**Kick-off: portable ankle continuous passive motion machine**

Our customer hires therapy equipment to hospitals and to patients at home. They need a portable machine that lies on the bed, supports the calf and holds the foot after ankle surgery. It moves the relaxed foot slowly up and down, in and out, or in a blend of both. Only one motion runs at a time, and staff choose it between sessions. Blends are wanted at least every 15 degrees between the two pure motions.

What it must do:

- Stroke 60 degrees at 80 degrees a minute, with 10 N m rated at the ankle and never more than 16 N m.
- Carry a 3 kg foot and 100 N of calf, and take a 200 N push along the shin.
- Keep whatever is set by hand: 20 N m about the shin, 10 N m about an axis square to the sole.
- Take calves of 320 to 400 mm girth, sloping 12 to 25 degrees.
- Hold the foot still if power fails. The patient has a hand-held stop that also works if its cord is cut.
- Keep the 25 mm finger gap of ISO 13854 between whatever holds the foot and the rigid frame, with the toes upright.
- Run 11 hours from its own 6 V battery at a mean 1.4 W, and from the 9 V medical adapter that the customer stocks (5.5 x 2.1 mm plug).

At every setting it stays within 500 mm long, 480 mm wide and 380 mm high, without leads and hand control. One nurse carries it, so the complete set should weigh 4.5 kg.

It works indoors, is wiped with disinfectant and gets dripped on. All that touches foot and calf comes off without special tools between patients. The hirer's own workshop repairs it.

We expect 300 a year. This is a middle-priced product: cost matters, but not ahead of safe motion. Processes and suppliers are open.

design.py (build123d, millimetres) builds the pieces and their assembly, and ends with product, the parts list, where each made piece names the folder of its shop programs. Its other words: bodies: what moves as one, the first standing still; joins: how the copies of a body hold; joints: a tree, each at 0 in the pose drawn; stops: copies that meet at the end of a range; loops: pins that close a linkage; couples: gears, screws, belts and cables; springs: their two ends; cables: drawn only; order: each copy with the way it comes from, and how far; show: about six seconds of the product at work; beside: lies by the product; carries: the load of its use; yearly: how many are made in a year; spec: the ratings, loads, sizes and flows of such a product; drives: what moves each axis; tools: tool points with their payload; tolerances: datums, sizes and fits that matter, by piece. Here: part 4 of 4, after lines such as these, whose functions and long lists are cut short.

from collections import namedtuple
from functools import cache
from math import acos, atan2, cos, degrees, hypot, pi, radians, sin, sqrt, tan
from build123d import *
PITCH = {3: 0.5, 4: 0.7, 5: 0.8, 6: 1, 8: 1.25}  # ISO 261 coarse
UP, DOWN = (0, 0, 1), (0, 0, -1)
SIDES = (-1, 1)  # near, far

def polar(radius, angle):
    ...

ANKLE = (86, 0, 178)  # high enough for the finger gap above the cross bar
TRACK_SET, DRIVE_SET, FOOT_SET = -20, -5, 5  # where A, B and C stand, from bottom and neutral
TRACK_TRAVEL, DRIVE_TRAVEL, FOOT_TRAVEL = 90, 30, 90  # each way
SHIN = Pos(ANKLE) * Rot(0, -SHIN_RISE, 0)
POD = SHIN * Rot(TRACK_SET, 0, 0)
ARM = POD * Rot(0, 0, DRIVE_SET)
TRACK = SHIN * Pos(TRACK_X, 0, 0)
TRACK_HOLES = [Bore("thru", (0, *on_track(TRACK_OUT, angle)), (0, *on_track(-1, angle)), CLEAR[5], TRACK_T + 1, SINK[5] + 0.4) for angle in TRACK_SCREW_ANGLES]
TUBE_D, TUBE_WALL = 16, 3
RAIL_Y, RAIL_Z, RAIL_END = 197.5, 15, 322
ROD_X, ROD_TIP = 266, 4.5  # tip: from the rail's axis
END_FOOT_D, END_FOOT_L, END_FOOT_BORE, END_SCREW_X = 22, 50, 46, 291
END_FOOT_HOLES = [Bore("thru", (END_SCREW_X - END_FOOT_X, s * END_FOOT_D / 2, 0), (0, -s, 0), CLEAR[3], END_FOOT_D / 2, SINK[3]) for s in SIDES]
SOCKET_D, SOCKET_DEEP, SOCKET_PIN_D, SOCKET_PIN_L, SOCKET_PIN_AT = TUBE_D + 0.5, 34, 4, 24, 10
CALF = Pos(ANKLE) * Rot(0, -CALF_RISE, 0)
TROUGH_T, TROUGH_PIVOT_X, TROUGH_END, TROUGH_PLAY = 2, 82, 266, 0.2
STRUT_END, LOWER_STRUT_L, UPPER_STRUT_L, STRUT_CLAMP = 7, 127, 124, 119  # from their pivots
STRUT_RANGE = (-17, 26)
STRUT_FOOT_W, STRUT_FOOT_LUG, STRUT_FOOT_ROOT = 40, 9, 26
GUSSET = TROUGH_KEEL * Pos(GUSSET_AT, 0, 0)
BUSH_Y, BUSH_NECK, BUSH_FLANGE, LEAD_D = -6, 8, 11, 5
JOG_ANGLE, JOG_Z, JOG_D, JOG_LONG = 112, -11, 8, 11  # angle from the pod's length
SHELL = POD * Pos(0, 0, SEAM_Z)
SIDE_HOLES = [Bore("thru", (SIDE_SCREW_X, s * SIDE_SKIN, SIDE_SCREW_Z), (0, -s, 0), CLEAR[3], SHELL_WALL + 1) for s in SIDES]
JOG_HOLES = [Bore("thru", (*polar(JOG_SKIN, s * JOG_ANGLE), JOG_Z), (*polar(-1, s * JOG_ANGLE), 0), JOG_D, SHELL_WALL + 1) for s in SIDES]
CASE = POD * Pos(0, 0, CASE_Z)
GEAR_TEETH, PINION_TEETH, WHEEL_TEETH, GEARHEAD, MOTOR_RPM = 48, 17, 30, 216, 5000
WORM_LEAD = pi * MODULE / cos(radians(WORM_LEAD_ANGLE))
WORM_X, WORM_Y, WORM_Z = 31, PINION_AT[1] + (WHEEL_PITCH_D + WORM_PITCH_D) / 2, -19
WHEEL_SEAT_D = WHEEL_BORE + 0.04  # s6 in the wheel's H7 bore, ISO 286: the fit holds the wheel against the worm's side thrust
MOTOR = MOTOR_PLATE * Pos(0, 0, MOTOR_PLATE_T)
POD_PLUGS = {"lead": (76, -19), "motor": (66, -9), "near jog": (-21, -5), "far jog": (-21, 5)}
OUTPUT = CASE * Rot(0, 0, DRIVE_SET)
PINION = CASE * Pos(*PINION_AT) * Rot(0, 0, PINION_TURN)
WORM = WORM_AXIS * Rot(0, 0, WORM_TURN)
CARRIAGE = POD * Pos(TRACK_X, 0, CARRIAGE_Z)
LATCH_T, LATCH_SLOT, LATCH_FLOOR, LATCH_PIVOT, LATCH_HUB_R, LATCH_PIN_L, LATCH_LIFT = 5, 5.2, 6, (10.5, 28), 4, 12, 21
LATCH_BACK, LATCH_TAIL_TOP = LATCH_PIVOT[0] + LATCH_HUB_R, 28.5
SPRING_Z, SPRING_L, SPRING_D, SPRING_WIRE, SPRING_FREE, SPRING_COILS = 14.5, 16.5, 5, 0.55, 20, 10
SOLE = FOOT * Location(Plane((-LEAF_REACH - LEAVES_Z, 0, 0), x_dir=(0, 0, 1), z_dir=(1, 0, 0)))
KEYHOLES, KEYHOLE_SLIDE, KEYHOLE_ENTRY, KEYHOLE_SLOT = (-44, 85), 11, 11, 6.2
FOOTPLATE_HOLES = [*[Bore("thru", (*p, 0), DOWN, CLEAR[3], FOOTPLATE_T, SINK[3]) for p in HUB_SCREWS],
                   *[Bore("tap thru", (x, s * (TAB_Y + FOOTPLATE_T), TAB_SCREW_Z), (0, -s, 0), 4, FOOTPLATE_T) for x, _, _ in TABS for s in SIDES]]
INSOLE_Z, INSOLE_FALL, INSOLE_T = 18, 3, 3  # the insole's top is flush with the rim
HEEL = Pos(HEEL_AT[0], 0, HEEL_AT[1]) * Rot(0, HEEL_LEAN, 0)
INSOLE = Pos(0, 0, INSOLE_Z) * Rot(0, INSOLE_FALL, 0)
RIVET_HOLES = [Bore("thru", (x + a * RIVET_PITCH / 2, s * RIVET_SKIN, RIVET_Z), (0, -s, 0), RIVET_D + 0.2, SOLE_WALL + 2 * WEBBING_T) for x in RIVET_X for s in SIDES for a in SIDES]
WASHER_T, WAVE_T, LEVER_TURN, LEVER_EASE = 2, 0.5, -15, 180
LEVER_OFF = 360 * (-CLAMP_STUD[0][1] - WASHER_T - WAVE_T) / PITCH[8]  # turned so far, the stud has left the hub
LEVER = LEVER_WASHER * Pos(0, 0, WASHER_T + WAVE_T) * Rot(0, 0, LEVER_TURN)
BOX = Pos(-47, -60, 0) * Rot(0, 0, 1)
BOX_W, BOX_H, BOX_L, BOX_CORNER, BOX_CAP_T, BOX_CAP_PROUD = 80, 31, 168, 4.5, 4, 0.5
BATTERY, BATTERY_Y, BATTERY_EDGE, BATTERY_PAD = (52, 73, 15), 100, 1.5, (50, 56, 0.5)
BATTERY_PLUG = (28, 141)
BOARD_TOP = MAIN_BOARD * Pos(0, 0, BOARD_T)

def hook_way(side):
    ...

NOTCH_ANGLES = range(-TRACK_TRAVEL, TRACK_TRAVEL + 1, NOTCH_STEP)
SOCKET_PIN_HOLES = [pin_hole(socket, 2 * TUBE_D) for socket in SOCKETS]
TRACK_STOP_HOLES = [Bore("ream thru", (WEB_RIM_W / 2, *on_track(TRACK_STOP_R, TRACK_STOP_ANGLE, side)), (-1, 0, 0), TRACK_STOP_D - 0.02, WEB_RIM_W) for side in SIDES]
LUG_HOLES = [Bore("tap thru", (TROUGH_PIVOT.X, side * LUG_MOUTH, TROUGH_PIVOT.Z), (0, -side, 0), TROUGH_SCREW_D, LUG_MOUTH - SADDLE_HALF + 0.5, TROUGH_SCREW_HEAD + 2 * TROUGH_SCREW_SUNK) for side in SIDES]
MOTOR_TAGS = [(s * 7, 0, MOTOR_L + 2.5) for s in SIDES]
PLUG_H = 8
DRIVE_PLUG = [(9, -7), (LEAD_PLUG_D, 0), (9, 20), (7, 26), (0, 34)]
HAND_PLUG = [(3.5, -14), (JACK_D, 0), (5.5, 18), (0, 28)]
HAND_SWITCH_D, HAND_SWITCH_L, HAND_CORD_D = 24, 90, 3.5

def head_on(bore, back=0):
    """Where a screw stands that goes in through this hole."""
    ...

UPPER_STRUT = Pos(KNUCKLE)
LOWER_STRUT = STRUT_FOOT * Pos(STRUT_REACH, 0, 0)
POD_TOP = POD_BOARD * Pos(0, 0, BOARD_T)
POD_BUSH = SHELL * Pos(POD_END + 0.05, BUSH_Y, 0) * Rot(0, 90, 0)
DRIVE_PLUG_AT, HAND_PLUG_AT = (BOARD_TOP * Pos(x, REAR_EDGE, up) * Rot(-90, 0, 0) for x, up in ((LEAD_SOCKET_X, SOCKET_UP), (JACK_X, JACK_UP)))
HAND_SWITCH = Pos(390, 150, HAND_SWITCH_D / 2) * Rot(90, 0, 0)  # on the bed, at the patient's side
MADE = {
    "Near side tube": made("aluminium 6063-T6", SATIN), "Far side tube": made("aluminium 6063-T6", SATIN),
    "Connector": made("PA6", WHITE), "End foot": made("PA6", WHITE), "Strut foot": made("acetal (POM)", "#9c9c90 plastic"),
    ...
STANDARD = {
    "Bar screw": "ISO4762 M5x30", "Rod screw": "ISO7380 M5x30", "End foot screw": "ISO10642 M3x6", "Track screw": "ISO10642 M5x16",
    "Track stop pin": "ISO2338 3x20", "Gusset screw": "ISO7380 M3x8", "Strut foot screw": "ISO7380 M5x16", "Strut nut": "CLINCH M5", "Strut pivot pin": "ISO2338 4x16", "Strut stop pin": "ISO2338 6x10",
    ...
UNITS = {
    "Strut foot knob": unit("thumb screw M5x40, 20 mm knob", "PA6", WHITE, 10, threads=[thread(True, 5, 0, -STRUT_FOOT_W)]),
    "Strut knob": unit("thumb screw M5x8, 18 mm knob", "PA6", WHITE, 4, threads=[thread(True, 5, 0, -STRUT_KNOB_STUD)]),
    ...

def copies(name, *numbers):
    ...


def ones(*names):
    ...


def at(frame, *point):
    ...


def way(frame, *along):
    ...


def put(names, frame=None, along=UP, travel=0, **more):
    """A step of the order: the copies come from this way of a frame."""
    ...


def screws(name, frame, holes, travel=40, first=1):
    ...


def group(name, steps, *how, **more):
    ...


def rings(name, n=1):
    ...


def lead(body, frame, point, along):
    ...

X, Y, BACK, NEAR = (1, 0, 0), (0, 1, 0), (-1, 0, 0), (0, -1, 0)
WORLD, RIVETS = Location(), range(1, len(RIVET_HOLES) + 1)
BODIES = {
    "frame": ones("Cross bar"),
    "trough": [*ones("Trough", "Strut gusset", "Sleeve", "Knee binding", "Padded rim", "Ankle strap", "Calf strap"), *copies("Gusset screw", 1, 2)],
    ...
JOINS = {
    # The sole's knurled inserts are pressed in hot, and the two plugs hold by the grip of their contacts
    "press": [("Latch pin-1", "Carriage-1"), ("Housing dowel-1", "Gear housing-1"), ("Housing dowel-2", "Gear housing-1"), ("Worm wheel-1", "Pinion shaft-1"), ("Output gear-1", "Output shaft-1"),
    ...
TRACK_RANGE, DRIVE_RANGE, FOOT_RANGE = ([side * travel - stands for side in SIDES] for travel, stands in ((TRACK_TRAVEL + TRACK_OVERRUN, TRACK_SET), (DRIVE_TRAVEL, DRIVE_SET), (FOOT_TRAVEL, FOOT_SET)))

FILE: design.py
# Strut, track and footplate are set with the drive at neutral, before the foot goes in.
JOINTS = [
    {"name": "trough", "type": "hinge", "on": "frame", "moves": "trough", "at": at(CALF, TROUGH_PIVOT_X, 0, 0), "axis": list(Y)},
    {"name": "strut foot", "type": "hinge", "on": "frame", "moves": "lower strut", "at": at(LOWER_STRUT, 0, 0, 0), "axis": list(Y)},
    {"name": "strut", "type": "slide", "on": "lower strut", "moves": "upper strut", "at": at(LOWER_STRUT, 0, 0, STRUT_CLAMP), "axis": list(UP), "range": list(STRUT_RANGE), "holds_by": ones("Upper strut", "Lower strut")},
    {"name": "track", "type": "hinge", "on": "frame", "moves": "pod", "at": list(ANKLE), "axis": way(SHIN, *X), "range": TRACK_RANGE, "after": {"latch": LATCH_LIFT, "drive": -DRIVE_SET}, "holds_by": ones("Latch blade", "Track")},
    {"name": "latch", "type": "hinge", "on": "pod", "moves": "latch", "at": at(CARRIAGE, LATCH_PIVOT[0], 0, LATCH_PIVOT[1]), "axis": way(POD, 0, -1, 0), "range": [0, LATCH_LIFT]},
    {"name": "drive", "type": "hinge", "on": "pod", "moves": "arm", "at": list(ANKLE), "axis": way(POD, *UP), "range": DRIVE_RANGE},
    {"name": "pinion", "type": "hinge", "on": "pod", "moves": "pinion", "at": at(PINION, 0, 0, 0), "axis": way(POD, *UP)},
    {"name": "worm", "type": "hinge", "on": "pod", "moves": "worm", "at": at(WORM, 0, 0, 0), "axis": way(POD, *X)},
    {"name": "footplate", "type": "hinge", "on": "arm", "moves": "foot", "at": list(ANKLE), "axis": way(ARM, *X), "range": FOOT_RANGE, "after": {"clamp": LEVER_EASE, "drive": -DRIVE_SET}, "holds_by": ones("Friction ring", "Inner leaf")},
    {"name": "clamp", "type": "screw", "on": "foot", "moves": "lever", "at": at(LEVER, 0, 0, 0), "axis": way(LEVER, *UP), "pitch": PITCH[8], "range": [0, LEVER_OFF], "comes_out": True},
]

GEAR_ORDER = [
    put("Gear housing"), put(rings("Tail bearing"), POD, X, 50), put(copies("Housing dowel", 1, 2), POD, UP, 10),
    *group("pinion", [put("Pinion shaft"), put("Wheel key", PINION, X, 10), put("Worm wheel", POD, DOWN, 20), put(rings("Bearing", 2), POD, DOWN, 10)], POD, UP, 35),
    *group("worm", [put("Worm"), put(rings("Shaft bearing", 2), POD, X, 12), put("Worm circlip", POD, X, 5)], POD, X, 50, lead=round(WORM_LEAD, 4), at=at(WORM, 0, 0, 0)),
    *group("motor", [put(ones("Gear motor", "Gear motor shaft")), put("Motor plate", POD, BACK, 15), put(copies("Motor screw", 1, 2), POD, BACK, 15)], POD, X, 10),
    put(copies("Motor plate screw", 1, 2, 3, 4), POD, X, 70),
    *group("output", [put("Top plate"), put(rings("Main bearing"), POD, DOWN, 10), put(rings("Bearing", 1), POD, DOWN, 10),
                      *group("shaft", [put("Output shaft"), put("Sensor magnet", POD, DOWN, 5), put("Flange seal", POD, DOWN, 55)], POD, UP, 50), put("Gear key", OUTPUT, X, 6),
                      *group("gear", [put("Output gear"), put("Drive stop pin", POD, UP, 15)], POD, DOWN, 45), put(rings("Shaft bearing", 1), POD, DOWN, 20)], POD, UP, 45),
    put(copies("Housing screw", 1, 2, 3), POD, UP, 20), put("Roof gasket", POD, UP, 25),
    *group("pod board", [put("Pod board"), put("Angle sensor", POD, UP, 10), put([*copies("Two-pole plug", 1, 2, 3), "Lead plug-1"], POD, UP, 10)], POD, DOWN, 15),
    put(copies("Board screw", 1, 2, 3), POD, DOWN, 10),
]
# The drive lead is a finished harness, and is laid into the seam. The jog buttons are plugged in while the lower shell hangs below the pod.
POD_ORDER = [
    *GEAR_ORDER, put("Upper shell", POD, UP, 40), put(copies("Roof screw", 1, 2), POD, UP, 15), put("Pod cable bush", POD, DOWN, 15),
    *group("lower shell", [put("Lower shell"), *screws("Jog button", SHELL, JOG_HOLES, 15)], POD, DOWN, 45), *screws("Side screw", SHELL, SIDE_HOLES, 15), put("Shell screw", POD, DOWN, 50),
]
# Leaves and slip disc are stacked on the hub's sleeve, and the washers on the stud, each with its axis upright.
ARM_ORDER = [
    put("Footplate"), *group("hub", [put("Pivot hub"), put("Footplate stop pin", SOLE, DOWN, 12), put("Friction ring", SOLE, DOWN, 15)], SOLE, DOWN, 10), put(copies("Hub screw", 1, 2, 3, 4), SOLE, UP, 10),
    put("Inner leaf", SOLE, DOWN, 10), put("Slip disc", SOLE, DOWN, 10), put("Outer leaf", SOLE, DOWN, 130),
    *group("lever", [put("Clamp lever"), put("Clamp stud", LEVER, DOWN, 15), put("Lever cap", LEVER, UP, 5), put("Wave spring", LEVER, DOWN, 20), put("Clamp washer", LEVER, DOWN, 20)], SOLE, DOWN, 20),
]
SHOE_ORDER = [
    put("Sole"), put(copies("Sole insert", 1, 2), SOLE, DOWN, 10), put(copies("Shoe post", 1, 2), SOLE, DOWN, 15),
    *group("toe loop", [put("Strap loop"), put(ones("Toe tab", "Toe strap"), in_place="threaded"), put("Strap patch-1", SOLE, NEAR, 5)], SOLE, UP, 25),
    *group("instep loop", [put("Strap loop-2"), put(ones("Instep tab", "Instep strap"), in_place="threaded"), put("Strap patch-2", SOLE, NEAR, 5)], SOLE, UP, 25),
    put(copies("Rivet washer", *RIVETS), SOLE, UP, 15), *screws("Strap rivet", SOLE, RIVET_HOLES, 10),
    put("Footbed", path=[way(SOLE * INSOLE, 0, 0, 7), way(SOLE * INSOLE, -250, 0, 0)]),
    *group("upper", [put("Insole"), put("Near flap", SOLE, UP, 20), put("Far flap", SOLE, UP, 20), put("Heel counter", SOLE * HEEL, UP, 20),
                     put(ones("Near flap binding", "Far flap binding", "Collar binding"), in_place="wound")], in_place="threaded"),
]
CONTROLLER_ORDER = [
    put("Controller case"),
    *group("main board", [put("Main board"), put([*ones("Power switch", "Hand switch jack", "Lamp block", "Supply socket", "Lead socket", "Battery plug", "Battery pad"), *copies("Limit key", 1, 2)], BOX, UP, 20),
                          put("Battery", BOX, UP, 20), put(copies("Battery tie", 1, 2), in_place="tied")], BOX, Y, BOX_L + 5),
    put("Front cap", BOX, NEAR, 15), put("Rear cap", BOX, Y, 15), put(copies("Cap screw", 1, 2, 3, 4), BOX, NEAR, 15), put(copies("Cap screw", 5, 6, 7, 8), BOX, Y, 15),
    put("Front overlay", BOX, NEAR, 10), put(ones("Drive plug", "Hand switch plug"), BOX, Y, 20),
]

# The tubes go into the yoke first; cross bar and cross rod then slide along the rails from the knee end.
ORDER = [
    put("Yoke"), *screws("Track stop pin", TRACK, TRACK_STOP_HOLES, 20), put("Track", SHIN, X, 40), *screws("Track screw", TRACK, TRACK_HOLES, 20),
    *[put(f"{name} side tube", WORLD, tuple(-hook_way(side)), SOCKET_DEEP) for name, side in zip(("Near", "Far"), SIDES)], *screws("Socket pin", TRACK, SOCKET_PIN_HOLES),
    *group("bar", [put("Cross bar"), put("Bar plug-1", WORLD, NEAR, 25), put("Bar plug-2", WORLD, Y, 25), put(copies("Bar pad", 1, 2), WORLD, DOWN, 10), put("Connector-1", WORLD, NEAR, 10), put("Connector-2", WORLD, Y, 10)], WORLD, X, RAIL_END + 5),
    *group("rod", [put("Cross rod"), put("Strut foot", WORLD, Y, RAIL_Y + STRUT_FOOT_W), put("Strut foot screw", WORLD, BACK, 20)], WORLD, X, RAIL_END - ROD_X + TUBE_D),
    put(ones("Bar screw", "Rod screw"), WORLD, NEAR, 40), put(["Bar screw-2", "Rod screw-2"], WORLD, Y, 40),
    put(copies("End foot", 1, 2), WORLD, X, END_FOOT_L), *screws("End foot screw", WORLD, 2 * END_FOOT_HOLES, 10), put(copies("End pad", 1, 2), WORLD, DOWN, 5),
    *group("carriage cap", [put("Carriage cap"), put(copies("Carriage sleeve", 3, 4), POD, UP, 30)], SHIN, BACK, 20),
    *group("carriage", [put("Carriage"), put(copies("Carriage sleeve", 1, 2), POD, UP, 30), put("Latch spring", POD, BACK, 30), put("Latch blade", POD, BACK, 40), put("Latch pin", POD, NEAR, 30)], SHIN, X, 20),
    *group("pod", POD_ORDER, path=[way(POD, 0, 0, -25), [40, -280, 130]]), put(copies("Carriage screw", 1, 2, 3, 4), POD, UP, 35),
    *group("arm", ARM_ORDER, POD, UP, 10), put(copies("Leaf screw", 1, 2, 3, 4), POD, UP, 20),
    put("Latch lever", POD, NEAR, 20), put(copies("Latch screw", 1, 2), POD, NEAR, 25),
    *group("strut", [put("Lower strut"), put("Strut nut", path=[[-3, 0, 0], [0, 0, 20]]), put("Upper strut", WORLD, UP, 100), put("Strut stop pin", WORLD, BACK, 15), put("Strut knob", WORLD, X, 15)], WORLD, DOWN, 30),
    put("Strut foot knob", WORLD, NEAR, 45),
    *group("trough", [put("Trough"), put("Strut gusset", GUSSET, DOWN, 10), put(copies("Gusset screw", 1, 2), GUSSET, UP, 15)], WORLD, UP, 120), *screws("Trough screw", TRACK, LUG_HOLES, 24),
    put("Strut pivot pin", WORLD, NEAR, 25),
    *group("sleeve", [put("Sleeve"), put(ones("Knee binding", "Padded rim"), in_place="wound")], in_place="wound"), put(ones("Ankle strap", "Calf strap"), in_place="wound"),
    *group("shoe", SHOE_ORDER, path=[way(SOLE, KEYHOLE_SLIDE, 0, 0), way(SOLE, 0, 0, 8), way(SOLE, 220, 0, 0)]),
    *screws("Sole thumb screw", SOLE, FOOTPLATE_HOLES[4:], 12),
    *group("controller", CONTROLLER_ORDER, WORLD, BACK, 50), put("Hand switch", WORLD, UP, 30),
]

# Electrics
# Rail VIN: 9 V 1 A from a medical wall adapter at the supply socket; fuse, TVS and Schottky diode; it feeds the drive and the charger.
# Charger: a 0.28 A (C/10) current source, off unless the controller switches it on. It does so for 14 hours after the adapter is plugged in, with the power switch on or off,
#   and only while the adapter gives 8 to 10.5 V, the pack shows 3 to 7.8 V, and its thermistor 0 to 45 C: a shorted pack or a wrong adapter gets no current.
# Rail VBAT: 6 V 2.8 Ah NiMH pack (17 Wh, 1.4 W mean, 11 hours), through the three-core battery lead, a 2 A fuse and the power switch.
# Rail 3V3: 30 mA from an MCP1703A, for the ATtiny1616, the lamps, the jog buttons and the angle sensor.
# Gear motor: 0.2 A with the foot's 3 N m, 0.3 A at 10 N m, 0.36 A at 14; DRV8848 bridge; two cores of the drive lead, the pod board, the motor lead.
#   The bridge's chopper limits the torque in hardware. The worm's friction differs from pod to pod, so a trimmer sets the limit between 0.26 and 0.38 A:
#   at the final test, with the gears run in, it is set to stall at 14 N m on a torque arm, and sealed. A lifted wiper gives the lowest current.
# Angle sensor: three cores of the drive lead (3V3, angle, ground) to an ADC input with a pull-down. The magnet is bonded in a fixture with its poles in line with the key seat,
#   so the drive's range lies between 35 and 65 % of the rail, and any broken core reads outside it. The controller stops on that, and when the motor has run for a second
#   with no change of angle; that second begins 1.5 s after a start or reversal, as the gears' 0.8 degrees of backlash take 0.6 s.
# Jog buttons: one jog lead each to the pod board, and one core each of the drive lead to an input; limit keys: inputs on the main board.
#   A held button also wakes the bridge in hardware, so the foot is jogged back, and limits are taught, with the hand switch at stop; let go, the bridge sleeps again.
# Hand switch (stop): one press starts and the next stops. Its contact puts the bridge's enable line to 3V3 or to ground, so it cuts the cycle in hardware,
#   as does a pulled plug or a cut or crushed cord; after a stop the drive waits for a new start. Its cord is drawn short
POLES = [(-1, "red rubber"), (1, "black rubber")]


def jog_lead(side, pole):
    """Its slack lies round the housing's nose, and lets the lower shell come off."""
    hole, plug = JOG_HOLES[side > 0], POD_PLUGS["far jog" if side > 0 else "near jog"]
    loop = [(18.6, 110 + 3 * pole, -23, (0, 0, -1)), (23.5, 106 + 3 * pole, -31, (-0.5, side, 0)), (28, 130, -28 + pole, (-0.8, -0.6 * side, 0.4)), (27.5, 158, -18 + pole, (-0.1, -side, 0.3))]
    return [lead("pod", SHELL * head_on(hole), (pole * 0.8, 0, -JOG_LONG), DOWN), *[lead("pod", CASE, (*polar(r, side * angle), z), along) for r, angle, z, along in loop],
            lead("pod", POD_TOP, (plug[0] + pole, plug[1], PLUG_H), DOWN)]


CABLES = [
    {"d": HAND_CORD_D, "finish": "black rubber", "through": [
        lead("frame", HAND_PLUG_AT, (0, 0, HAND_PLUG[-1][1]), UP),
        *[lead("frame", WORLD, (x, y, HAND_CORD_D / 2 + lift), along) for x, y, lift, along in ((-55, 190, 0, (-0.6, 1, 0)), (-85, 265, 0, (0.6, 1, 0)), (40, 298, 0, X), (260, 275, 0, (1, -0.3, 0)),
                                                                                              (325, 253, LEAD_D + 0.3, (1, -0.4, 0)), (378, 215, 0, (0.4, -1, 0)))],
        lead("frame", HAND_SWITCH, (0, 0, -14), UP)]},
    {"d": LEAD_D, "finish": "black rubber", "through": [
        lead("frame", DRIVE_PLUG_AT, (0, 0, DRIVE_PLUG[-1][1]), UP),
        lead("frame", WORLD, (-95, 200, LEAD_D / 2), (-0.5, 1, 0)), lead("frame", WORLD, (-110, 275, LEAD_D / 2), (0.6, 1, 0)), lead("frame", WORLD, (40, 310, LEAD_D / 2), X),
        lead("frame", WORLD, (285, 290, LEAD_D / 2), (1, -0.5, 0)), lead("frame", WORLD, (345, 200, LEAD_D / 2), NEAR), lead("frame", WORLD, (315, 110, LEAD_D / 2), (-0.6, -1, 0)),
        lead("frame", WORLD, (272, 42, 50), (-0.2, -0.7, 1)), lead("pod", POD_BUSH, (-8, 22, 32), (-0.8, -0.6, 0)),
        lead("pod", POD_BUSH, (0, 0, 14), DOWN), lead("pod", POD_BUSH, (0, 0, -6), DOWN), lead("pod", POD_TOP, (POD_PLUGS["lead"][0] + 4, POD_PLUGS["lead"][1], PLUG_H + 2), (-1, 0, -0.3))]},
    *[{"d": 1.2, "finish": colour, "through": [lead("pod", POD_TOP, (POD_PLUGS["motor"][0] + side, POD_PLUGS["motor"][1], PLUG_H), UP), lead("pod", POD_TOP, (90, -9 + 1.3 * side, 14 + side), X),
                                              lead("pod", MOTOR, tag, DOWN)]} for (side, colour), tag in zip(POLES, MOTOR_TAGS)],
    *[{"d": 1, "finish": colour, "through": jog_lead(side, pole)} for side in SIDES for pole, colour in POLES],
    *[{"d": 1.4, "finish": colour, "through": [lead("frame", BOARD_TOP, (12 - 4 * pin, BATTERY_Y + BATTERY[1] / 2, 9), Y), lead("frame", BOARD_TOP, (BATTERY_PLUG[0] + 2 * pin, BATTERY_PLUG[1], PLUG_H), DOWN)]}
      for pin, colour in enumerate(("red rubber", "black rubber", "white rubber"), -1)],
]

SWING = lambda angle: {"move": {"drive": angle - DRIVE_SET}, "seconds": 0.8}
product = {
    "name": "Portable ankle continuous passive motion machine",
    "yearly": 300,
    "pieces": {**{name: {"folder": name.lower().replace(" ", "_"), **piece} for name, piece in MADE.items()}, **{name: {"bought": size, **({"finish": "zinc steel"} if name.endswith(("screw", "nut")) else {})} for name, size in STANDARD.items()}, **UNITS},
    "bodies": BODIES,
    "joins": [[*pair, kind] for kind, pairs in JOINS.items() for pair in pairs],
    "joints": JOINTS,
    "loops": [{"between": ["upper strut", "trough"], "at": at(UPPER_STRUT, 0, 0, 0), "axis": list(Y)}],
    "stops": [*[{"joint": "strut", "at": end, "between": ones("Strut stop pin", "Lower strut")} for end in STRUT_RANGE],
              *[{"joint": "track", "at": end, "between": ["Carriage-1", f"Track stop pin-{n}"]} for n, end in enumerate(TRACK_RANGE, 1)],
              *[{"joint": "footplate", "at": end, "between": ones("Footplate stop pin", "Inner leaf")} for end in FOOT_RANGE],
              *[{"joint": "latch", "at": end, "between": ones("Latch blade", "Carriage")} for end in (0, LATCH_LIFT)]],
    "couples": [{"follows": "pinion", "drive": "drive", "ratio": -GEAR_TEETH / PINION_TEETH, "between": ones("Pinion shaft", "Output gear")},
                {"follows": "worm", "drive": "pinion", "ratio": WHEEL_TEETH, "between": ones("Worm", "Worm wheel")}],
    "springs": [{"copy": "Latch spring-1", "from": ["pod", at(CARRIAGE, LATCH_BACK + SPRING_L, 0, SPRING_Z)], "to": ["latch", at(CARRIAGE, LATCH_BACK, 0, SPRING_Z)]}],
    # 0.45 N m at the gearhead, 30:1 at 40 % and 48:17 at 95 % give 14 N m. The motor can make 98 degrees a minute; the controller holds 80 as the battery runs down.
    "drives": [{"joint": "drive", "by": ones("Gear motor", "Gear motor shaft"), "rated": 10, "peak": 14, "speed": 1.33}],
    "tools": [{"on": "Footplate-1", "at": at(SOLE, 30, 0, INSOLE_Z), "payload_kg": 3}],
    "cables": CABLES,
    "order": ORDER,
    "show": [SWING(DRIVE_TRAVEL), SWING(-DRIVE_TRAVEL), SWING(0), {"move": {"latch": LATCH_LIFT, "clamp": LEVER_EASE}, "seconds": 0.4},
             {"move": {"track": NOTCH_ANGLES[0] - TRACK_SET, "footplate": FOOT_RANGE[1], "strut": STRUT_RANGE[1]}, "seconds": 1.4}, {"move": {"latch": 0, "clamp": 0}, "seconds": 0.4},
             SWING(DRIVE_TRAVEL), SWING(-DRIVE_TRAVEL), SWING(0)],
    "carries": [{"on": ["Trough-1"], "newtons": 100}, {"on": ["Footplate-1"], "newtons": 30}],
    "beside": ones("Controller case", "Hand switch"),
    "tolerances": {"Pinion shaft": {"features": [{"at": [-WHEEL_SEAT_D / 2, 0, WORM_Z], "size": "h6"}]}},
    "spec": {"grams": 4500, "size": [None, 423, None], "volts": 6, "watts": 1.4, "run_hours": 11,
             "loads": [{"joint": "drive", "newton_metres": 10}, {"joint": "footplate", "newton_metres": 10}, {"joint": "track", "newton_metres": 20},
                       {"on": "Footplate-1", "newtons": 200, "way": way(SOLE, *DOWN), "at": at(SOLE, 0, 0, 0)}]},  # the patient pushes along the shin
}
